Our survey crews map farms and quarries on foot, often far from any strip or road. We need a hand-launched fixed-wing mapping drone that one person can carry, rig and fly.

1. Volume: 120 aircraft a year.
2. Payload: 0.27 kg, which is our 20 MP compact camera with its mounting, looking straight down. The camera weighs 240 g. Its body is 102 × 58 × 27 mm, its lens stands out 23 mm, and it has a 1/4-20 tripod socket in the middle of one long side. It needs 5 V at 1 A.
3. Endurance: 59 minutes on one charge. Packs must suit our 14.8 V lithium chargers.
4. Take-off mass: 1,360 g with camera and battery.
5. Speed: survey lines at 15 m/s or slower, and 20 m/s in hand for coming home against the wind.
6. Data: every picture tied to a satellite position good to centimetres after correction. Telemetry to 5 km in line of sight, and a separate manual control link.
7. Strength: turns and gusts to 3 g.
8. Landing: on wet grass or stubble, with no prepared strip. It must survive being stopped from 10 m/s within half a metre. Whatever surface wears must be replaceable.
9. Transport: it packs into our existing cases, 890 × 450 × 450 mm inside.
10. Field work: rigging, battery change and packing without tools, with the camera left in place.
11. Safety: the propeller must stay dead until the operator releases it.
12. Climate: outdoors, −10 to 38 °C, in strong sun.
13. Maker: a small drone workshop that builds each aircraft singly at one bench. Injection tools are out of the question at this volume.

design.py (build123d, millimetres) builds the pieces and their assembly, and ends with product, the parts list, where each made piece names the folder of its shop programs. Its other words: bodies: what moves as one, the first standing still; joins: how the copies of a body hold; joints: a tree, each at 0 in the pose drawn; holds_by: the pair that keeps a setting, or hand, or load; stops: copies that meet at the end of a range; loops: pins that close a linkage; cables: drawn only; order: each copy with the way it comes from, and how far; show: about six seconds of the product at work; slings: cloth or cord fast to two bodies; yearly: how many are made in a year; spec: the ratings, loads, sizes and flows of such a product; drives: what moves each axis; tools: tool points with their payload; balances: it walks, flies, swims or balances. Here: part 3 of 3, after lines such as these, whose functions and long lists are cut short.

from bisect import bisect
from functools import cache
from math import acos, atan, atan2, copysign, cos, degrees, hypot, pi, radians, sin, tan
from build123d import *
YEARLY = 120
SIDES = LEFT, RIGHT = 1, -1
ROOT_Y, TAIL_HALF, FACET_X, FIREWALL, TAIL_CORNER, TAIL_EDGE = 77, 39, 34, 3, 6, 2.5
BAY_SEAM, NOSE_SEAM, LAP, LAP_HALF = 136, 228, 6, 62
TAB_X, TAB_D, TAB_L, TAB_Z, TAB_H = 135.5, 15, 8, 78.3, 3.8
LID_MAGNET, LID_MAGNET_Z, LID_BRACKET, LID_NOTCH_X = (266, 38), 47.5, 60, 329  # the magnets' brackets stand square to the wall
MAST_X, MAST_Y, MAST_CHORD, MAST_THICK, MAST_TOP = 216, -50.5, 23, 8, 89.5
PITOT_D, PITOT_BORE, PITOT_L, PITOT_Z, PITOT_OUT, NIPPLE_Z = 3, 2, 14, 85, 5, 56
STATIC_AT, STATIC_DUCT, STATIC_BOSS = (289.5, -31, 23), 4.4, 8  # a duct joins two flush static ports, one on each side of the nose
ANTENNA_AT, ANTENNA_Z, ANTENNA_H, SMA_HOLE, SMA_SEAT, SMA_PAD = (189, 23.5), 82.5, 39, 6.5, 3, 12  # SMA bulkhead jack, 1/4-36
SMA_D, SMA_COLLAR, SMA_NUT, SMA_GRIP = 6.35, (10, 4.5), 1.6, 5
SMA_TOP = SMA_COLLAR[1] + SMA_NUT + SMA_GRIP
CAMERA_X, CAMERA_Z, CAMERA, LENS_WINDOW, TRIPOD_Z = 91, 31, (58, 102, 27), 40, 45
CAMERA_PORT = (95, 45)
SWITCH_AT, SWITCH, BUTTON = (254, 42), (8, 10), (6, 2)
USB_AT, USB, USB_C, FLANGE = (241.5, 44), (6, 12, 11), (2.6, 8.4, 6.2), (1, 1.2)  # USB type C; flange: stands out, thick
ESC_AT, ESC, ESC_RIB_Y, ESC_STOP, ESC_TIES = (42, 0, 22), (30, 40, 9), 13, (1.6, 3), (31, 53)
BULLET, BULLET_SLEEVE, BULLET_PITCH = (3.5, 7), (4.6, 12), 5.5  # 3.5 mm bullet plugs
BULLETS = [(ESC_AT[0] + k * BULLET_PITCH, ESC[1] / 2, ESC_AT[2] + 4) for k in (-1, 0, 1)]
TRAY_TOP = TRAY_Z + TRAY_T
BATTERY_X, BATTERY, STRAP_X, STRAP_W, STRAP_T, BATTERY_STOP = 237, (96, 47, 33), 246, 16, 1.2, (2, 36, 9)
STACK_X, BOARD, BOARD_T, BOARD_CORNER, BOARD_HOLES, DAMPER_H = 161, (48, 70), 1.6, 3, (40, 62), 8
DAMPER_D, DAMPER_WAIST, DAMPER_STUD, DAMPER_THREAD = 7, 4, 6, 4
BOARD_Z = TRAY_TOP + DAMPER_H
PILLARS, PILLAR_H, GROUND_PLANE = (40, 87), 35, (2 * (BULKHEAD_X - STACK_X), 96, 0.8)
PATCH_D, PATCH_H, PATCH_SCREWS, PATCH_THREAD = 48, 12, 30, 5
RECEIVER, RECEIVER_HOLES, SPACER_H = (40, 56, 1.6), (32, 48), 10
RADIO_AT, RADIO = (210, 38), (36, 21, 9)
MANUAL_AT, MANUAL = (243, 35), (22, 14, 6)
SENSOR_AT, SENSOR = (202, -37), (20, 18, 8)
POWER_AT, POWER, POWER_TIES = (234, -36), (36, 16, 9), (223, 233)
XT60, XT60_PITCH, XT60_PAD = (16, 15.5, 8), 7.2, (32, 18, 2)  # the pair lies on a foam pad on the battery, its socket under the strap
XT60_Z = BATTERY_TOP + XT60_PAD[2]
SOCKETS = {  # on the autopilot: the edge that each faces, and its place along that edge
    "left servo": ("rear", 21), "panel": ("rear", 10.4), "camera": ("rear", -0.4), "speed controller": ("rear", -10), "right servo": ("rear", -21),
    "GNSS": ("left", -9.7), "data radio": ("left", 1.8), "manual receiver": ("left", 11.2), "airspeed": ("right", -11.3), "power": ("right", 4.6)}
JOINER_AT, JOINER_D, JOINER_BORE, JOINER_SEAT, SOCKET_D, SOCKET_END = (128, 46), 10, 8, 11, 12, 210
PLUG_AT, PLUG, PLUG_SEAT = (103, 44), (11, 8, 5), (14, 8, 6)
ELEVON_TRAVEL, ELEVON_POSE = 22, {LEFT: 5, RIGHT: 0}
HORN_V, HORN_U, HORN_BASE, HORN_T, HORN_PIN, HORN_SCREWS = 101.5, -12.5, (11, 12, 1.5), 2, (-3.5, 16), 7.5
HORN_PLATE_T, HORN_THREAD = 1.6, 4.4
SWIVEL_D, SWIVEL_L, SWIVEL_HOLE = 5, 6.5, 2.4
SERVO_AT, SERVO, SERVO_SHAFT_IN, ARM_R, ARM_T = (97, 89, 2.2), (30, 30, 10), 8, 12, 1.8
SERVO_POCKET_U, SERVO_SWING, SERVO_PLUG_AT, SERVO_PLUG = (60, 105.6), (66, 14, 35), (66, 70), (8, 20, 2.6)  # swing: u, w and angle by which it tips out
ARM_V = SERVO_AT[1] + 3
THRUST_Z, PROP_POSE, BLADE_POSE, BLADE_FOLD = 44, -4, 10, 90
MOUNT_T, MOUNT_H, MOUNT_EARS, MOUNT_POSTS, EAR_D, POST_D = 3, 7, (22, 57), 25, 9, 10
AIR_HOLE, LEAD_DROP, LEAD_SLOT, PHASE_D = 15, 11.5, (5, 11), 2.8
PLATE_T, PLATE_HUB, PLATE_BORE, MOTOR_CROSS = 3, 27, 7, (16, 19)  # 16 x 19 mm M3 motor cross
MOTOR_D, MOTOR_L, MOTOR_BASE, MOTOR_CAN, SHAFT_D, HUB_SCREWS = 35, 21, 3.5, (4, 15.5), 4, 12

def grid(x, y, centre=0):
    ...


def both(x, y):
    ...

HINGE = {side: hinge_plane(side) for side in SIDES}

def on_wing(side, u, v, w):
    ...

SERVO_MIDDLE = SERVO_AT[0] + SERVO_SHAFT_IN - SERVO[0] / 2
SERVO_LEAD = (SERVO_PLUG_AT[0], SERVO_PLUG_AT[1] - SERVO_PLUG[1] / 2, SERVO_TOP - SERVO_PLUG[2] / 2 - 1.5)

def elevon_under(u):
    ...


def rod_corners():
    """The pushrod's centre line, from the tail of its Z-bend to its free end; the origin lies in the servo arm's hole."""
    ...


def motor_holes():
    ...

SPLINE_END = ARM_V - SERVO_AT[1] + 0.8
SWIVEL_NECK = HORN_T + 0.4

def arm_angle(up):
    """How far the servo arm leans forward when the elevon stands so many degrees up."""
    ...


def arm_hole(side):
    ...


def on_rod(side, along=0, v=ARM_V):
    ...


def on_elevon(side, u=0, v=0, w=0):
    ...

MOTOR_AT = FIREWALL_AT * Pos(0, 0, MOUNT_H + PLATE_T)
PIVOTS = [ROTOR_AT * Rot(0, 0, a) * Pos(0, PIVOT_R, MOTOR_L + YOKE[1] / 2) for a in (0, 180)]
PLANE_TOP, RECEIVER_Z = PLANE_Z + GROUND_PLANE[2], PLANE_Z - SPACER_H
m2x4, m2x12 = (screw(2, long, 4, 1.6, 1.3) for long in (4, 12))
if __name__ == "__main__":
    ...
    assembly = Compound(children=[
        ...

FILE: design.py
        *[on_elevon(s, HORN_U, HORN_V + t * HORN_SCREWS / 2, HORN_BASE[2]) * m2x12 for s in SIDES for t in SIDES],  # Horn screw
    ])


# ================================================================ product
def copies(piece, first, last=None):
    return [f"{piece}-{k}" for k in range(first, (last or first) + 1)]


def made(piece, material, finish, **more):
    return {piece: {"folder": piece.lower().replace(" ", "_"), "material": material, "finish": finish, **more}}


def bought(name, finish, grams, material, **more):
    return {"bought": name, "finish": finish, "grams": grams, "material": material, **more}


def thread(d, pitch, a, b, male=False):
    return {"male": male, "d": d, "pitch": pitch, "from": list(a), "to": list(b)}


def put(what, way=None, travel=25, **more):
    return {"put": [what] if isinstance(what, str) else what, **({"from": list(way), "travel": travel} if way else {}), **more}


def lead(d, colour, *points):
    return {"d": d, "finish": colour + " rubber", "through": [["airframe", list(p), list(Vector(way).normalized())] for p, way in points]}


def ribbon(colours, d, *points):
    """Cores side by side, lying level across the way that they run."""
    sideways = []
    for _, way in points:
        side = Vector(way).cross(Vector(ABOVE))
        side = side.normalized() if side.length else sideways[-1]
        sideways.append(-side if sideways and side.dot(sideways[-1]) < 0 else side)
    return [lead(d, colour, *((Vector(p) + side * d * (k - 1), way) for (p, way), side in zip(points, sideways))) for k, colour in enumerate(colours)]


def board_socket(name, outward=True):
    """The mouth of a socket on the autopilot, and the way that a lead leaves or enters it."""
    edge, along = SOCKETS[name]
    way = {"rear": Vector(-1, 0, 0), "left": Vector(0, 1, 0), "right": Vector(0, -1, 0)}[edge]
    at = (STACK_X - BOARD[0] / 2, along) if edge == "rear" else (STACK_X + along, way.Y * BOARD[1] / 2)
    return (*at, BOARD_Z + BOARD_T + 1.5), way * (1 if outward else -1)


def phase_lead(k, colour):
    """From a bullet plug to the motor, in a loop that lets the plug be lifted to the hatch."""
    (x, y, z), across_motor = BULLETS[k], (1 - k) * PHASE_D
    y += BULLET_SLEEVE[1]
    return lead(PHASE_D, colour, ((x, y, z), PORT), ((x, y + 11, z + 11), ABOVE), ((x - 1, y, z + 22), (-0.2, -1, 0)), ((27 + 2 * k, 12 - 3 * k, 42), (-0.8, -0.8, -0.3)),
                *(((at, across_motor, THRUST_Z - LEAD_DROP), AFT) for at in (5, -MOUNT_H - PLATE_T)))


AHEAD, AFT, PORT, STARBOARD, ABOVE, BELOW = (1, 0, 0), (-1, 0, 0), (0, 1, 0), (0, -1, 0), (0, 0, 1), (0, 0, -1)
WINGS = [(LEFT, "left", "Left", 1), (RIGHT, "right", "Right", 2)]
POD_WHITE, FOAM_WHITE, CARBON = "#e3e6e8 plastic", "#e9eef6 plastic", "#1c1c1e plastic"
MOTOR, SERVO_UNIT = "brushless outrunner motor 2810, 750 rpm/V, 14.8 V 350 W", "digital wing servo 30x30x10, metal gears 300:1, potentiometer, 5 V, 0.5 N m"
FOLDS = ("first blade fold", "second blade fold")
SERVO_CORES, POLES = ("orange", "red", "brown"), (("red", XT60_PITCH / 2), ("black", -XT60_PITCH / 2))
MOTOR_PARTS = ["Motor base-1", "Motor stator-1", *copies("Motor bearing", 1, 2), "Motor can-1", "Motor bell-1"]


def wing_joints(side, name, Name, k):
    axis, pose = list(HINGE[side].y_dir), ELEVON_POSE[side]
    (u, w), v = arm_hole(side), ARM_V
    return [
        {"name": f"{name} servo", "type": "hinge", "on": "airframe", "moves": f"{name} servo arm", "at": list(on_wing(side, *SERVO_AT)), "axis": axis,
         "range": [round(arm_angle(up) - arm_angle(pose), 1) for up in (-ELEVON_TRAVEL, ELEVON_TRAVEL)]},
        {"name": f"{name} pushrod", "type": "hinge", "on": f"{name} servo arm", "moves": f"{name} rod", "at": list(on_wing(side, u, v, w)), "axis": axis},
        {"name": f"{name} elevon", "type": "hinge", "on": "airframe", "moves": f"{name} flap", "at": list(on_wing(side, 0, HORN_V, 0)), "axis": axis,
         "range": [-ELEVON_TRAVEL - pose, ELEVON_TRAVEL - pose], "flexes": f"{Name} hinge tape-1"}]  # the autopilot limits the travel; there is no stop


def wing_joins(side, name, Name, k):
    wing, rib, elevon, *tapes = (f"{Name} {p}-1" for p in ("wing", "root rib", "elevon", "hinge tape", "lower hinge tape"))
    sheet, film, socket, spars = f"Wing sheet-{k}", f"Wing film-{k}", f"Joiner socket-{k}", copies("Spar", 2 * k - 1, 2 * k)
    return [*([c, wing, "glue"] for c in (rib, socket, sheet, *spars, *tapes)), *([c, rib, "glue"] for c in (socket, *spars, f"Incidence pin-{k}", f"Wing plug-{k}")),
            [spars[1], sheet, "glue"], [film, sheet, "glue"], *([c, elevon, "glue"] for c in (*tapes, f"Elevon stiffener-{k}")),
            [f"Wing insert-{k}", rib, "press"],  # knurled, and melted in
            [f"Wing receptacle-{k}", "Camera bay-1", "glue"],  # bedded in silicone with the wing plugged on, so that it lines up and can float
            [f"Servo case-{k}", wing, "glue"],  # with hot melt, which lets go under alcohol
            [f"Servo plug-{k}", wing, "glue"], [f"Servo cover-{k}", film, "glue"],  # on double-sided tape, which peels off
            [f"Servo arm-{k}", f"Servo output-{k}", "press"]]  # a 25-tooth spline that the arm screw holds

def wing_steps(side, name, Name, k):
    out, up, inboard = HINGE[side].y_dir * side, HINGE[side].z_dir, (0, -side, 0)
    top, (u, w, swing) = on_elevon(side).z_axis.direction, SERVO_SWING
    hook, kink, tail = ((on_rod(side) * Pos(corner)).position for corner in rod_corners()[2:])
    tipped = (hook - kink).rotate(Axis((0, 0, 0), HINGE[side].y_dir), swing) * ((hook - tail).length / (hook - kink).length)
    return [
        {"group": f"{name} rib", "steps": [put(f"{Name} root rib-1"), put([f"Incidence pin-{k}", f"Wing plug-{k}"], inboard), put(f"Wing insert-{k}", BELOW)]},
        {"group": f"{name} servo", "steps": [
            put([f"Servo case-{k}", f"Servo output-{k}"]), put(f"Servo arm-{k}", out), put(f"Arm screw-{k}", out),
            put(f"Pushrod-{k}", in_place="threaded")]},  # its Z-bend is hooked into the arm on the bench, and it is swung aft
        {"group": f"{name} elevon", "steps": [
            put(f"{Name} elevon-1"), put(f"Elevon stiffener-{k}", -top), put(f"Horn plate-{k}", -top), put(f"{Name} hinge tape-1", top), put(f"Control horn-{k}", top),
            put(copies("Horn screw", 2 * k - 1, 2 * k), top), put(f"Swivel-{k}", out), put(f"Swivel nut-{k}", -out)]},
        {"group": f"{name} wing", "steps": [
            put(f"{Name} wing-1"), put(f"@{name} rib", inboard), put(f"Spar-{2 * k - 1}", BELOW, 30), put(f"Joiner socket-{k}", inboard, SOCKET_END - ROOT_Y + 5), put(f"Spar-{2 * k}", BELOW),
            put(f"Wing sheet-{k}", BELOW), put(f"Wing film-{k}", BELOW),
            put(f"@{name} servo", turn={"at": list(on_wing(side, u, ARM_V, w)), "axis": list(HINGE[side].y_dir), "angle": swing}, path=[list(tipped)]),  # rod first, up through its slot
            put(f"Servo plug-{k}", -up), put(f"@{name} elevon", (tail - kink).normalized(), 80), put(f"{Name} lower hinge tape-1", -up),
            put(f"Swivel set screw-{k}", out), put(f"Servo cover-{k}", -up)]},
        put(f"@{name} wing", (0, side, 0), SOCKET_END - ROOT_Y + 5),
        put(f"Wing thumb screw-{k}", BELOW, 12)]


def wing_leads(side, name, Name, k):
    flip = lambda x, y, z: (x, side * y, z)
    servo, out = on_wing(side, *SERVO_LEAD), HINGE[side].y_dir * side
    mouth = Vector(flip(PLUG_AT[0], ROOT_Y + PLUG[1] + 8, PLUG_AT[1]))
    run = (servo - mouth).normalized()
    return [
        *ribbon(SERVO_CORES[::-1], 1.2, board_socket(f"{name} servo"), (flip(116, 31, 24), flip(-1, 1, 0)), (flip(102, 52, 24), flip(-0.2, 1, 0.1)), (flip(101, 61, 34), flip(0, 0.15, 1)),
                (flip(PLUG_AT[0], ROOT_Y - PLUG[1] + 1, PLUG_AT[1]), flip(0, 1, 0))),
        *ribbon(SERVO_CORES[::-1], 1.2, (flip(PLUG_AT[0], ROOT_Y + PLUG[1], PLUG_AT[1]), flip(0, 1, 0)), (mouth + run * 8, run), (servo - run * 10, run), (servo, run)),
        *ribbon(SERVO_CORES, 1.2, (on_wing(side, SERVO_MIDDLE - SERVO[0] / 2, SERVO_AT[1] - 2.5, SERVO_LEAD[2]), -HINGE[side].x_dir), (servo + out * SERVO_PLUG[1], -out))]


product = {
    "name": "Fixed-wing survey drone (flying wing)",
    "yearly": YEARLY,
    "pieces": {
        **{name: piece for p in ("Camera bay", "Tail cap", "Radome section", "Nose", "Nose lid", "Camera hatch", "Left root rib", "Right root rib") for name, piece in made(p, "ASA", POD_WHITE).items()},
        **{name: piece for p in ("Left wing", "Right wing", "Left elevon", "Right elevon") for name, piece in made(p, "foam", FOAM_WHITE).items()},
        **made("Wing sheet", "foam", FOAM_WHITE), **made("Wing film", "PET", FOAM_WHITE, flexible=True), **made("Servo cover", "ASA", FOAM_WHITE), **made("Skid", "HDPE", "black plastic"),
        **made("Camera cradle", "ASA", "black plastic"), **made("Camera pad", "foam", "dark grey plastic"), **made("Plug pad", "foam", "dark grey plastic"),
        **made("Equipment tray", "plywood", "plywood"), **made("Battery bulkhead", "plywood", "plywood"),
        **made("Ground plane", "aluminium 5052-H32", "aluminium"), **made("Autopilot", "FR4", "green plastic"), **made("Pitot tube", "aluminium 6061-T6", "aluminium"),
        **made("Motor mount", "ASA", "#23272e plastic"), **made("Propeller cap", "aluminium 6061-T6", "#55504c paint"),
        **made("Propeller yoke", "aluminium 6061-T6", "aluminium"),
        **made("Motor plate", "aluminium 6061-T6", "black paint", threads=[thread(3, 0.5, (x, y, 0), (x, y, PLATE_T)) for x, y in grid(MOUNT_POSTS, MOUNT_POSTS)]),
        **made("Pushrod", "stainless steel 304", "stainless steel"),
        "Skid screw": {"bought": "ISO10642 M3x8", "finish": "stainless steel"},
        **{p: {"bought": "ISO7380 M3x6", "finish": "stainless steel"} for p in ("Tray screw", "Cradle screw", "Motor screw")},
        "Board screw": bought("nylon button head screw M3x5", "black plastic", 0.08, "PA6", threads=[thread(3, 0.5, (0, 0, 0), (0, 0, -5), True)]),
        "Pillar screw": bought("nylon button head screw M3x8", "black plastic", 0.1, "PA6", threads=[thread(3, 0.5, (0, 0, 0), (0, 0, -8), True)]),
        "Mount washer": {"bought": "ISO7089 M3", "finish": "blackened steel"},
        "Mount screw": {"bought": "ISO7380 M3x8", "finish": "blackened steel"},
        "Hub screw": {"bought": "ISO7380 M3x14", "finish": "stainless steel"},
        "Arm screw": {"bought": "ISO7045 M2x4", "finish": "stainless steel"},
        "Horn screw": {"bought": "ISO7045 M2x12", "finish": "blackened steel"},
        "Swivel set screw": {"bought": "ISO4026 M3x3", "finish": "stainless steel"},
        "Swivel nut": {"bought": "ISO10511 M2", "finish": "blackened steel"},
        "Damper nut": {"bought": "ISO10511 M3", "finish": "stainless steel"},
        "Insert": {"bought": "INSERT M3x4"}, "Firewall insert": {"bought": "INSERT M3x6"}, "Wing insert": {"bought": "INSERT M4x6"},
        "Magnet": {"bought": "MAGNET 6x3"},
        "Pivot pin": {"bought": "ISO2338 3x12", "finish": "stainless steel"},
        "Lens pane": bought("toughened optical glass disc 46 x 1.1, anti-reflection coated", "clear", 4.6, "glass"),
        "Incidence pin": bought("carbon fibre rod 4 x 20", CARBON, 0.4, "carbon fibre"),
        "Wing joiner": bought("carbon fibre tube 10 x 8 x 419", CARBON, 18.4, "carbon fibre"),
        "Joiner socket": bought("carbon fibre tube 12 x 10.2 x 133", CARBON, 6.4, "carbon fibre"),
        "Spar": bought("carbon fibre tube 3 x 2 x 500", CARBON, 3.1, "carbon fibre"),
        "Elevon stiffener": bought("roll-wrapped carbon fibre tube 5 x 4 x 420", CARBON, 4.6, "carbon fibre"),
        **{f"{Name} {p}": bought("self-adhesive polyester hinge tape 25 x 470, film 0.05", FOAM_WHITE, 1.4, "PET", flexible=True) for _, _, Name, _ in WINGS for p in ("hinge tape", "lower hinge tape")},
        "Wing thumb screw": bought("knurled nylon thumb screw with collar, M4x8", "black plastic", 0.9, "PA6", threads=[thread(4, 0.7, (0, 0, 0), (0, 0, -8), True)]),
        "Servo plug": bought("three-pole servo plug and socket, 3 A, with safety clip", "black plastic", 0.8, "PA6"),
        "Wing plug": bought("three-pole wing plug, 5 A, male", "#2f7d46 plastic", 0.8, "PA6"),
        "Wing receptacle": bought("three-pole wing receptacle, 5 A, female", "#2f7d46 plastic", 0.8, "PA6"),
        "Servo case": bought(SERVO_UNIT, "black plastic", 17, "PA6"),
        "Servo output": bought(SERVO_UNIT, "brass", 1.5, "brass", threads=[thread(2, 0.4, (0, SPLINE_END, 0), (0, SPLINE_END - 4.5, 0))]),
        "Servo arm": bought("servo arm 12 mm, 25-tooth spline", "white plastic", 0.3, "PA6"),
        "Control horn": bought("nylon control horn 17 mm", "#161a3a plastic", 0.6, "PA6"),
        "Horn plate": bought("nylon backing plate for a control horn, 2 x M2", "#161a3a plastic", 0.3, "PA6",
                             threads=[thread(2, 0.4, (HORN_U, y, elevon_under(HORN_U)), (HORN_U, y, elevon_under(HORN_U) - HORN_THREAD)) for _, y in both(0, HORN_SCREWS / 2)]),
        "Swivel": bought("pushrod swivel connector for 1.2 mm wire", "chrome", 0.9, "brass",
                         threads=[thread(3, 0.5, (0, 0, SWIVEL_L), (0, 0, SWIVEL_HOLE)), thread(2, 0.4, (0, 0, -SWIVEL_NECK), (0, 0, -SWIVEL_NECK - 2.6), True)]),
        "Motor base": bought(MOTOR, "aluminium", 8, "aluminium", threads=[thread(3, 0.5, (x, y, 0), (x, y, MOTOR_BASE)) for x, y in motor_holes()]),
        "Motor stator": bought(MOTOR, "copper", 30, "copper"),
        "Motor bearing": bought(MOTOR, "stainless steel", 1, "steel"),
        "Motor can": bought(MOTOR, "#262b33 paint", 22, "steel"),
        "Motor bell": bought(MOTOR, "aluminium", 8, "aluminium", threads=[thread(3, 0.5, (x, y, MOTOR_L), (x, y, MOTOR_CAN[1] + 0.7)) for x, y in both(0, HUB_SCREWS / 2)]),
        "Propeller blade": bought("folding propeller blade 10 x 6, 6 mm root", "#1e2020 plastic", 4.5, "PA6-GF30"),
        "Speed controller": bought("brushless speed controller 40 A, 4S, with brake and reverse", "#23324f plastic", 26, "aluminium"),
        "Phase plug": bought("3.5 mm bullet plug with sleeve, 40 A", "black rubber", 0.8, "brass"),
        "Controller tie": bought("cable tie 2.5 x 150", "black plastic", 0.3, "PA6", flexible=True),
        "Module tie": bought("cable tie 2.5 x 100", "black plastic", 0.2, "PA6", flexible=True),
        "Power module": bought("power module 60 A with fuse clips, current sensor and two 5.2 V 5 A regulators", "#b02a22 plastic", 15, "FR4"),
        "Main fuse": bought("mini blade fuse 30 A 32 V", "green plastic", 0.6, "PA6"),
        "Battery pad": bought("self-adhesive hook-and-loop pad 38 x 40, both halves", "black fabric", 1, "fabric"),
        "Battery": bought("lithium polymer battery 4S 14.8 V 3.3 Ah, with protection and thermistor", "#2a4f9a plastic", 290, "lithium polymer"),
        "Battery socket": bought("XT60 socket, 60 A", "yellow plastic", 3.5, "PA6"),
        "Battery plug": bought("XT60 plug, 60 A", "yellow plastic", 3.5, "PA6"),
        "Battery strap": bought("hook-and-loop strap 16 x 200", "black fabric", 2, "fabric", flexible=True),
        "Camera": bought("compact camera 20 MP, 5 V 1 A", "#1b1b1d paint", 240, "aluminium", threads=[thread(6.35, 1.27, (-CAMERA[0] / 2, 0, TRIPOD_Z - CAMERA_Z), (6.5 - CAMERA[0] / 2, 0, TRIPOD_Z - CAMERA_Z))]),
        "Camera thumb screw": bought("knurled nylon thumb screw 1/4-20 x 7.5", "black plastic", 1.4, "PA6", threads=[thread(6.35, 1.27, (0, 0, 0), (0, 0, -7.5), True)]),
        "Camera plug": bought("right-angle camera plug for supply, trigger and shutter signal", "black plastic", 1.5, "PVC"),
        "Safety switch": bought("momentary push button 8 mm with LED, 30 V 0.1 A", "red plastic", 1.2, "PA6"),
        "USB socket": bought("USB type C panel socket, USB 2.0 device, with its two 5.1k resistors", "black plastic", 1.6, "PA6"),
        "GNSS antenna": bought("dual-band GNSS patch antenna L1/L2, 48 mm", "#d9c9a8 plastic", 37, "ceramic", threads=[thread(3, 0.5, (x, y, 0), (x, y, PATCH_THREAD)) for x, y in both(0, PATCH_SCREWS / 2)]),
        "GNSS receiver": bought("dual-band RTK GNSS receiver with raw data logger, 5 V 0.15 A", "#8c1f1f plastic", 11, "FR4"),
        "Data radio": bought("900 MHz data radio modem 1 W, 5 V 0.8 A", "tin", 9, "FR4"),
        "Manual receiver": bought("2.4 GHz control receiver with chip antenna, 5 V", "black plastic", 2, "FR4"),
        "Airspeed sensor": bought("air data sensor, differential 1 psi and static pressure, I2C, 5 V", "#d8d8d0 plastic", 3.5, "FR4"),
        "Antenna jack": bought("SMA bulkhead jack, right angle, long barrel, 1/4-36", "gold", 4.2, "brass", threads=[thread(SMA_D, 0.706, (0, 0, 0), (0, 0, SMA_TOP), True)]),
        "Antenna collar": bought("nylon spacer 10 x 6.5 x 4.5", "black plastic", 0.2, "PA6"),
        "Antenna nut": bought("SMA nut 1/4-36", "gold", 0.3, "brass", threads=[thread(SMA_D, 0.706, (0, 0, 0), (0, 0, SMA_NUT))]),
        "Data antenna": bought("900 MHz stub antenna, SMA", "black rubber", 4, "TPE", threads=[thread(SMA_D, 0.706, (0, 0, 0), (0, 0, SMA_GRIP + 0.5))]),
        "Damper": bought("waisted silicone gel vibration mount 7 x 8, 0.5 N/mm, M3 male and female", "#c0392b rubber", 1, "silicone",
                         threads=[thread(3, 0.5, (0, 0, 0), (0, 0, -DAMPER_STUD), True), thread(3, 0.5, (0, 0, DAMPER_H), (0, 0, DAMPER_H - DAMPER_THREAD))]),
        "Pillar": bought("nylon standoff M3 x 35", "black plastic", 0.8, "PA6", threads=[thread(3, 0.5, (0, 0, 0), (0, 0, PILLAR_H))]),
        "Spacer": bought("aluminium standoff M3 x 10", "aluminium", 0.4, "aluminium", threads=[thread(3, 0.5, (0, 0, 0), (0, 0, SPACER_H))]),
    },
    "bodies": {
        "airframe": ["Camera bay-1"],
        "rotor": ["Motor can-1", "Motor bell-1", "Propeller yoke-1", "Propeller cap-1", *copies("Hub screw", 1, 2), *copies("Pivot pin", 1, 2)],
        "first blade": ["Propeller blade-1"], "second blade": ["Propeller blade-2"],
        **{f"{name} servo arm": [f"{p}-{k}" for p in ("Servo output", "Servo arm", "Arm screw")] for _, name, _, k in WINGS},
        **{f"{name} rod": [f"{p}-{k}" for p in ("Pushrod", "Swivel", "Swivel set screw", "Swivel nut")] for _, name, _, k in WINGS},
        **{f"{name} flap": [f"{Name} elevon-1", *(f"{p}-{k}" for p in ("Elevon stiffener", "Control horn", "Horn plate")), *copies("Horn screw", 2 * k - 1, 2 * k)] for _, name, Name, k in WINGS},
    },
    # Screws on the motor, propeller, servos and swivels are set with thread lock; those that bear on ASA have a nylon patch, since thread lock cracks it.
    # The nose is not cemented: it sits on the radome section's lap, and the tray's and the skid's front screws hold it.
    "joins": [
        ["Tail cap-1", "Camera bay-1", "glue"], ["Radome section-1", "Camera bay-1", "glue"],
        *([f"Insert-{k}", "Nose-1" if k in (3, 4, 7, 8) else "Camera bay-1", "press"] for k in range(1, 13)),  # knurled, and melted in with a hot tip
        *([c, "Tail cap-1", "press"] for c in copies("Firewall insert", 1, 4)),  # melted in likewise
        *([f"Magnet-{2 * k + j}", f"{p}-1", "glue"] for k, p in enumerate(("Camera bay", "Camera hatch", "Nose", "Nose lid")) for j in (1, 2)),
        *([f"Magnet-{k}", f"Magnet-{k + 2}", "magnet"] for k in (1, 2, 5, 6)),
        *([c, "Radome section-1", "glue"] for c in copies("Pitot tube", 1, 2)),  # the probe, and the nipple for its hose; the glue also seals them
        *([f"{p}-{k}", "Nose-1", "glue"] for p, k in (("Pitot tube", 3), ("Safety switch", 1), ("USB socket", 1))),
        ["Lens pane-1", "Camera bay-1", "glue"],  # bedded in silicone, and cut out if it is scratched
        ["Battery bulkhead-1", "Equipment tray-1", "glue"], *([c, "Propeller yoke-1", "press"] for c in copies("Pivot pin", 1, 2)),
        *([f"{p}-1", "Equipment tray-1", "glue"] for p in ("Data radio", "Manual receiver", "Airspeed sensor", "Power module")),  # on foam tape, which peels off
        *([c, p, "tie"] for c in copies("Module tie", 1, 2) for p in ("Power module-1", "Equipment tray-1")),
        *([c, p, "tie"] for c in copies("Controller tie", 1, 2) for p in ("Speed controller-1", "Camera bay-1")),
        *([c, "Camera cradle-1", "glue"] for c in copies("Camera pad", 1, 2)), ["Plug pad-1", "Battery-1", "glue"],
        ["Battery pad-1", "Equipment tray-1", "glue"],  # its loop half is stuck to the battery, and keeps it from sliding aft in the throw
        *(["Battery strap-1", p, "tie"] for p in ("Battery-1", "Battery socket-1", "Equipment tray-1")),
        ["Battery plug-1", "Battery socket-1", "press"], ["Main fuse-1", "Power module-1", "press"], ["Camera plug-1", "Camera-1", "press"],  # held by sprung contacts, and pulled by hand
        *([c, "Speed controller-1", "press"] for c in copies("Phase plug", 1, 3)),  # likewise
        *(join for wing in WINGS for join in wing_joins(*wing)),
    ],
    "joints": [
        {"name": "propeller", "type": "hinge", "on": "airframe", "moves": "rotor", "at": list(MOTOR_AT.position), "axis": AHEAD},
        *({"name": fold, "type": "hinge", "on": "rotor", "moves": fold.removesuffix(" fold"), "at": list(place.position), "axis": list(place.x_axis.direction),
           "range": [-BLADE_POSE, BLADE_FOLD - BLADE_POSE], "holds_by": "load"} for fold, place in zip(FOLDS, PIVOTS)),  # spin holds them open, in reverse thrust too
        *(joint for wing in WINGS for joint in wing_joints(*wing)),
    ],
    "stops": [{"joint": fold, "at": angle - BLADE_POSE, "between": [f"Propeller blade-{k}", stop]}
              for k, fold in enumerate(FOLDS, 1) for angle, stop in ((0, "Propeller yoke-1"), (BLADE_FOLD, "Propeller cap-1"))],
    "slings": [[f"{Name} lower hinge tape-1", "airframe", f"{name} flap"] for _, name, Name, _ in WINGS],
    "loops": [{"between": [f"{name} rod", f"{name} flap"], "at": list(on_elevon(side, HORN_PIN[0], HORN_V, HORN_PIN[1]).position), "axis": list(HINGE[side].y_dir)} for side, name, _, _ in WINGS],
    "drives": [
        {"joint": "propeller", "by": ["Motor stator-1", "Motor can-1"], "rated": 0.2, "peak": 0.3, "speed": 66000},
        *({"joint": f"{name} servo", "by": [f"Servo case-{k}", f"Servo output-{k}"], "rated": 0.2, "peak": 0.5, "speed": 460} for _, name, _, k in WINGS)],
    "tools": [{"on": "Camera cradle-1", "at": [CAMERA_X, 0, CAMERA_Z], "payload_kg": 0.27}],
    "balances": True,
    # - 14.8 V, 21 A at full throttle: battery > XT60, the final isolator > power module > 30 A fuse > speed controller (40 A), on 14 AWG; three 16 AWG phases on bullet plugs > motor.
    #   No encoder: back EMF. The regulators are fed ahead of that fuse, so the aircraft glides home under control if it blows.
    # - Two 5.2 V 5 A regulators in the power module > autopilot, each on two pins a pole, with the battery's volts and amperes. Each lead that leaves the board has its own fuse.
    #   Flight rail, 2 A: each servo and its potentiometer (1.5 A fuse) by its wing plug and servo plug; manual receiver and air data sensor (0.2 A each).
    #   Payload rail, 2 A: camera, with trigger and shutter signal (2 A); data radio (1.5 A); GNSS receiver (0.35 A).
    #   Controller, gyros, barometer, compass and pulse buffer draw on both rails through diodes, ahead of all those fuses, so no short outside the board stops them.
    # - The pulses for the motor and both servos leave through a buffer that is off at power-up. Holding the safety button makes the controller turn it on or off, and its lamp shows which;
    #   in flight the button is ignored. The USB socket beside it carries the logs, the GNSS receiver's raw data and new firmware.
    # - Plugs that fit the same socket have supply and return on the same pins. JST GH: speed controller 2 pins, manual receiver 3, camera, data radio and air data 4, USB and button 6, GNSS 7.
    #   JST PH: servos 3 (pulse orange, supply red, return brown), power module 9.
    "cables": [
        *(lead(3.2, colour, ((BATTERY_X + BATTERY[0] / 2, y, 31), AHEAD), ((297, y, 44), ABOVE), ((285, y, 57), AFT), ((STRAP_X + XT60[0], y, XT60_Z + XT60[2] / 2), AFT)) for colour, y in POLES),
        *(lead(3.2, colour, ((STRAP_X - XT60[0] / 2, y, XT60_Z + XT60[2] / 2), AFT), ((x - 3, -13 + y / 2, 56.5), STARBOARD), ((x - 2, -28, 56), STARBOARD), ((x, -41, 42), BELOW), ((x, -41, TRAY_TOP + POWER[2]), BELOW))
          for (colour, y), x in zip(POLES, (226.3, 229.7))),
        *(lead(3.2, colour, ((226.3 + 3.4 * k, POWER_AT[1] - POWER[1] / 2, 20), STARBOARD), ((213, -56 - 3.5 * k, 24), AFT), ((142, -53 - 3.5 * k, 23), AFT), ((110, -42 - 3.5 * k, 19), AFT),
               ((62, -39 - 3.5 * k, 22), AFT), ((ESC_AT[0] - 3.5 * k, -ESC[1] / 2, 26), PORT)) for k, colour in enumerate(("red", "black"))),
        *(phase_lead(k, colour) for k, colour in enumerate(("red", "black", "blue"))),
        lead(2.8, "red", ((219, POWER_AT[1] - 5, TRAY_TOP + POWER[2]), ABOVE), ((209, -53, 37), (-1, -0.5, 0)), ((181, -56, 32), (-1, 0, -0.3)), board_socket("power", False)),
        lead(1.8, "white", ((196, -41, TRAY_TOP + SENSOR[2]), ABOVE), ((186, -50, 37), (-1, -0.4, 0.1)), ((163, -51, 33), (-1, 0, -0.4)), board_socket("airspeed", False)),
        lead(1.6, "white", ((48, -ESC[1] / 2, 25), STARBOARD), ((66, -33, 20), AHEAD), ((100, -32, 19), (1, 0.2, 0)), ((121, -15, 22), (1, 0.7, 0.2)), board_socket("speed controller", False)),
        *(lead(1.8, colour, (start, BELOW), ((start[0] - 11, 51 + 2 * k, 30 + k), (-1, 0.5, 0.1)), ((212, 60 + 2 * k, 34), AFT), ((148, 58 + 2 * k, 34), AFT), ((127 - 2 * k, 38, 34), STARBOARD),
               ((127 - 2 * k, 21, 32), (0, -1, -0.3)), board_socket("panel", False))
          for k, (colour, start) in enumerate((("black", (*USB_AT, LID_MAGNET_Z - USB[2])), ("yellow", (*SWITCH_AT, LID_MAGNET_Z - SWITCH[1]))))),
        lead(2.2, "black", ((CAMERA_PORT[0], 55.5, CAMERA_PORT[1] - 6), BELOW), ((CAMERA_PORT[0], 55, 27), BELOW), ((103, 44, 18), (0.6, -1, 0)), ((121, 10, 19), (0.5, -1, 0.1)), board_socket("camera", False)),
        *ribbon(("black", "white", "red"), 1.4, ((STACK_X - 6, RECEIVER[1] / 2, RECEIVER_Z - 3), PORT), ((STACK_X - 8, 44, 32), BELOW), board_socket("GNSS", False)),
        lead(1.8, "#b9825a", ((STACK_X + 7, RECEIVER[1] / 2, RECEIVER_Z - 3), PORT), ((STACK_X + 7, 44, 38), PORT), ((STACK_X + 5, 53, 47), ABOVE), ((STACK_X + 2, 45, 55), STARBOARD), ((STACK_X, PATCH_D / 2, 54.5), STARBOARD)),
        lead(1.8, "white", board_socket("data radio"), ((177, 53, 30), (1, 0, 0.3)), ((193, 47, 35), (1, -0.8, 0)), ((200, 41, TRAY_TOP + RADIO[2]), BELOW)),
        lead(1.6, "white", board_socket("manual receiver"), ((184, 55, 25), AHEAD), ((215, 53, 30), (1, -0.2, 0.1)), ((233, 41, 31), (1, -0.8, 0)), ((240, 35, TRAY_TOP + MANUAL[2]), BELOW)),
        lead(1.8, "#b9825a", ((222, RADIO_AT[1], TRAY_TOP + RADIO[2]), ABOVE), ((214, 31, 62), (-0.4, -0.3, 1)), ((ANTENNA_AT[0] + 4.6, ANTENNA_AT[1], ANTENNA_Z - SMA_SEAT - 4), AFT)),
        lead(4, "#e8e8e0", ((MAST_X, MAST_Y, NIPPLE_Z + 2), BELOW), ((SENSOR_AT[0] + 4, SENSOR_AT[1] - 3, TRAY_TOP + SENSOR[2] + 5), BELOW)),  # no cable, but the pitot's silicone hose, pushed over both nipples
        lead(4, "#e8e8e0", ((STATIC_AT[0] - PITOT_BORE - PITOT_L, *STATIC_AT[1:]), AFT), ((246, -31, 32), (-1, 0, 0.45)), ((219, -31.5, 41.5), AFT),
             ((SENSOR_AT[0] + 4, SENSOR_AT[1] + 3, TRAY_TOP + SENSOR[2] + 5), BELOW)),  # the static ports' hose likewise
        *(cable for wing in WINGS for cable in wing_leads(*wing)),
    ],
    "order": [
        put("Camera bay-1"),
        put([*copies("Insert", 5, 6), *copies("Insert", 9, 12), *copies("Magnet", 1, 2)], ABOVE, 70), put([*copies("Insert", 1, 2), "Lens pane-1"], BELOW),
        put("Wing receptacle-1", PORT), put("Wing receptacle-2", STARBOARD),
        {"group": "tail", "steps": [put("Tail cap-1"), put(copies("Firewall insert", 1, 4), AFT)]}, put("@tail", AFT),
        put("Speed controller-1", path=[[0, 0, 5], [25, 0, 0], [0, 0, 60]]), put(copies("Controller tie", 1, 2), in_place="tied"),
        {"group": "radome", "steps": [
            put("Radome section-1"), put("Pitot tube-1", AHEAD), put("Pitot tube-2", path=[[0, 0, -20], [40, 0, 0]]), put("Antenna jack-1", path=[[0, 0, -20], [60, 0, 0]]),
            put("Antenna collar-1", ABOVE), put("Antenna nut-1", ABOVE)]},
        put("@radome", AHEAD, 30),
        {"group": "GNSS", "steps": [
            put("Ground plane-1"), put("GNSS antenna-1", ABOVE), put(copies("Board screw", 5, 6), BELOW), put(copies("Spacer", 1, 4), BELOW), put(copies("Board screw", 7, 10), ABOVE),
            put("GNSS receiver-1", BELOW), put(copies("Board screw", 11, 14), BELOW)]},
        {"group": "avionics", "steps": [
            put("Equipment tray-1"), put(copies("Damper", 1, 4), ABOVE), put(copies("Damper nut", 1, 4), BELOW), put("Autopilot-1", ABOVE), put(copies("Board screw", 1, 4), ABOVE),
            put(["Data radio-1", "Manual receiver-1", "Airspeed sensor-1", "Power module-1", "Battery pad-1", "Battery bulkhead-1"], ABOVE),
            put(copies("Module tie", 1, 2), in_place="tied"), put("Main fuse-1", ABOVE),
            put(copies("Pillar", 1, 4), ABOVE), put(copies("Pillar screw", 1, 4), BELOW),
            put("@GNSS", ABOVE), put(copies("Pillar screw", 5, 8), ABOVE)]},
        put("@avionics", AHEAD, 120), put(copies("Tray screw", 1, 2), ABOVE, 70),
        {"group": "nose", "steps": [
            put("Nose-1"), put([*copies("Insert", 7, 8), *copies("Magnet", 5, 6), "Safety switch-1", "USB socket-1"], ABOVE, 60), put(copies("Insert", 3, 4), BELOW),
            put("Pitot tube-3", path=[[-10, 0, 0], [-15, 15, 0], [0, 0, 60]])]},
        put("@nose", AHEAD, 65), put(copies("Tray screw", 3, 4), ABOVE, 60),
        put("Skid-1", BELOW), put(copies("Skid screw", 1, 4), BELOW),
        {"group": "motor", "steps": [
            put(MOTOR_PARTS), put("Motor plate-1", AHEAD), put(copies("Motor screw", 1, 4), AHEAD), put("Motor mount-1", AHEAD),
            put(copies("Mount washer", 5, 8), AHEAD), put(copies("Mount screw", 5, 8), AHEAD)]},
        put("@motor", AFT), put(copies("Mount washer", 1, 4), AFT, 45), put(copies("Mount screw", 1, 4), AFT, 45),
        put(copies("Phase plug", 1, 3), path=[[0, 10, 0], [25, 0, 0], [0, 0, 60]]),
        {"group": "cradle", "steps": [put("Camera cradle-1"), put(copies("Camera pad", 1, 2), ABOVE)]},
        put("@cradle", ABOVE, 60), put(copies("Cradle screw", 1, 4), ABOVE, 50),
        put("Camera-1", ABOVE, 80), put("Camera thumb screw-1", path=[[-10, 0, 0], [0, 0, 45]]), put("Camera plug-1", path=[[0, 6, 0], [0, 0, 45]]),
        put("Wing joiner-1", PORT, SOCKET_END + ROOT_Y + 5),
        *(step for wing in WINGS for step in wing_steps(*wing)),
        {"group": "pack", "steps": [put("Battery-1"), put("Plug pad-1", ABOVE)]}, put("@pack", path=[[0, 0, 19], [48, 0, 0], [0, 0, 50]]),
        {"group": "XT60", "steps": [put("Battery socket-1"), put("Battery plug-1", AHEAD)]}, put("@XT60", ABOVE, 60),
        put("Battery strap-1", in_place="threaded"),  # the strap stays in the tray's slots, and is only closed now
        {"group": "hatch", "steps": [put("Camera hatch-1"), put(copies("Magnet", 3, 4), BELOW)]},
        put("@hatch", turn={"at": [BAY_SEAM, 0, TAB_Z], "axis": PORT, "angle": 4}, path=[[-13, 0, 0], [0, 0, 30]]),
        {"group": "lid", "steps": [put("Nose lid-1"), put(copies("Magnet", 7, 8), BELOW)]}, put("@lid", path=[[0, 0, 10], [10, 0, 0], [0, 0, 45]]),
        put("Data antenna-1", ABOVE),
        {"group": "propeller", "steps": [
            put("Propeller yoke-1"), *(put(f"Propeller blade-{k}", place.y_axis.direction) for k, place in enumerate(PIVOTS, 1)), put(copies("Pivot pin", 1, 2), PIVOTS[0].x_axis.direction)]},
        put("@propeller", AFT), put("Propeller cap-1", AFT), put(copies("Hub screw", 1, 2), AFT),
    ],
    "show": [
        {"move": {"propeller": 540, "left servo": 20, "right servo": 26, **{fold: -BLADE_POSE for fold in FOLDS}}, "seconds": 1, "steady": True},
        {"move": {"propeller": 1260, "left servo": 20, "right servo": -26}, "seconds": 1.1, "steady": True},
        {"move": {"propeller": 1980, "left servo": -32, "right servo": 26}, "seconds": 1.1, "steady": True},
        {"move": {"propeller": 2520, "left servo": 0, "right servo": 0}, "seconds": 0.9, "steady": True},
        {"move": {"propeller": 1800, "left servo": 12, "right servo": 18}, "seconds": 1.1, "steady": True},
        {"move": {"left servo": 0, "right servo": 0, **{fold: 70 for fold in FOLDS}}, "seconds": 0.9}],
    "spec": {"size": [None, 1370, None], "grams": 1360, "volts": 14.8, "watts": 48, "run_hours": 0.98, "use": "outdoor", "celsius": [-10, 38], "rpm": 11000},
}
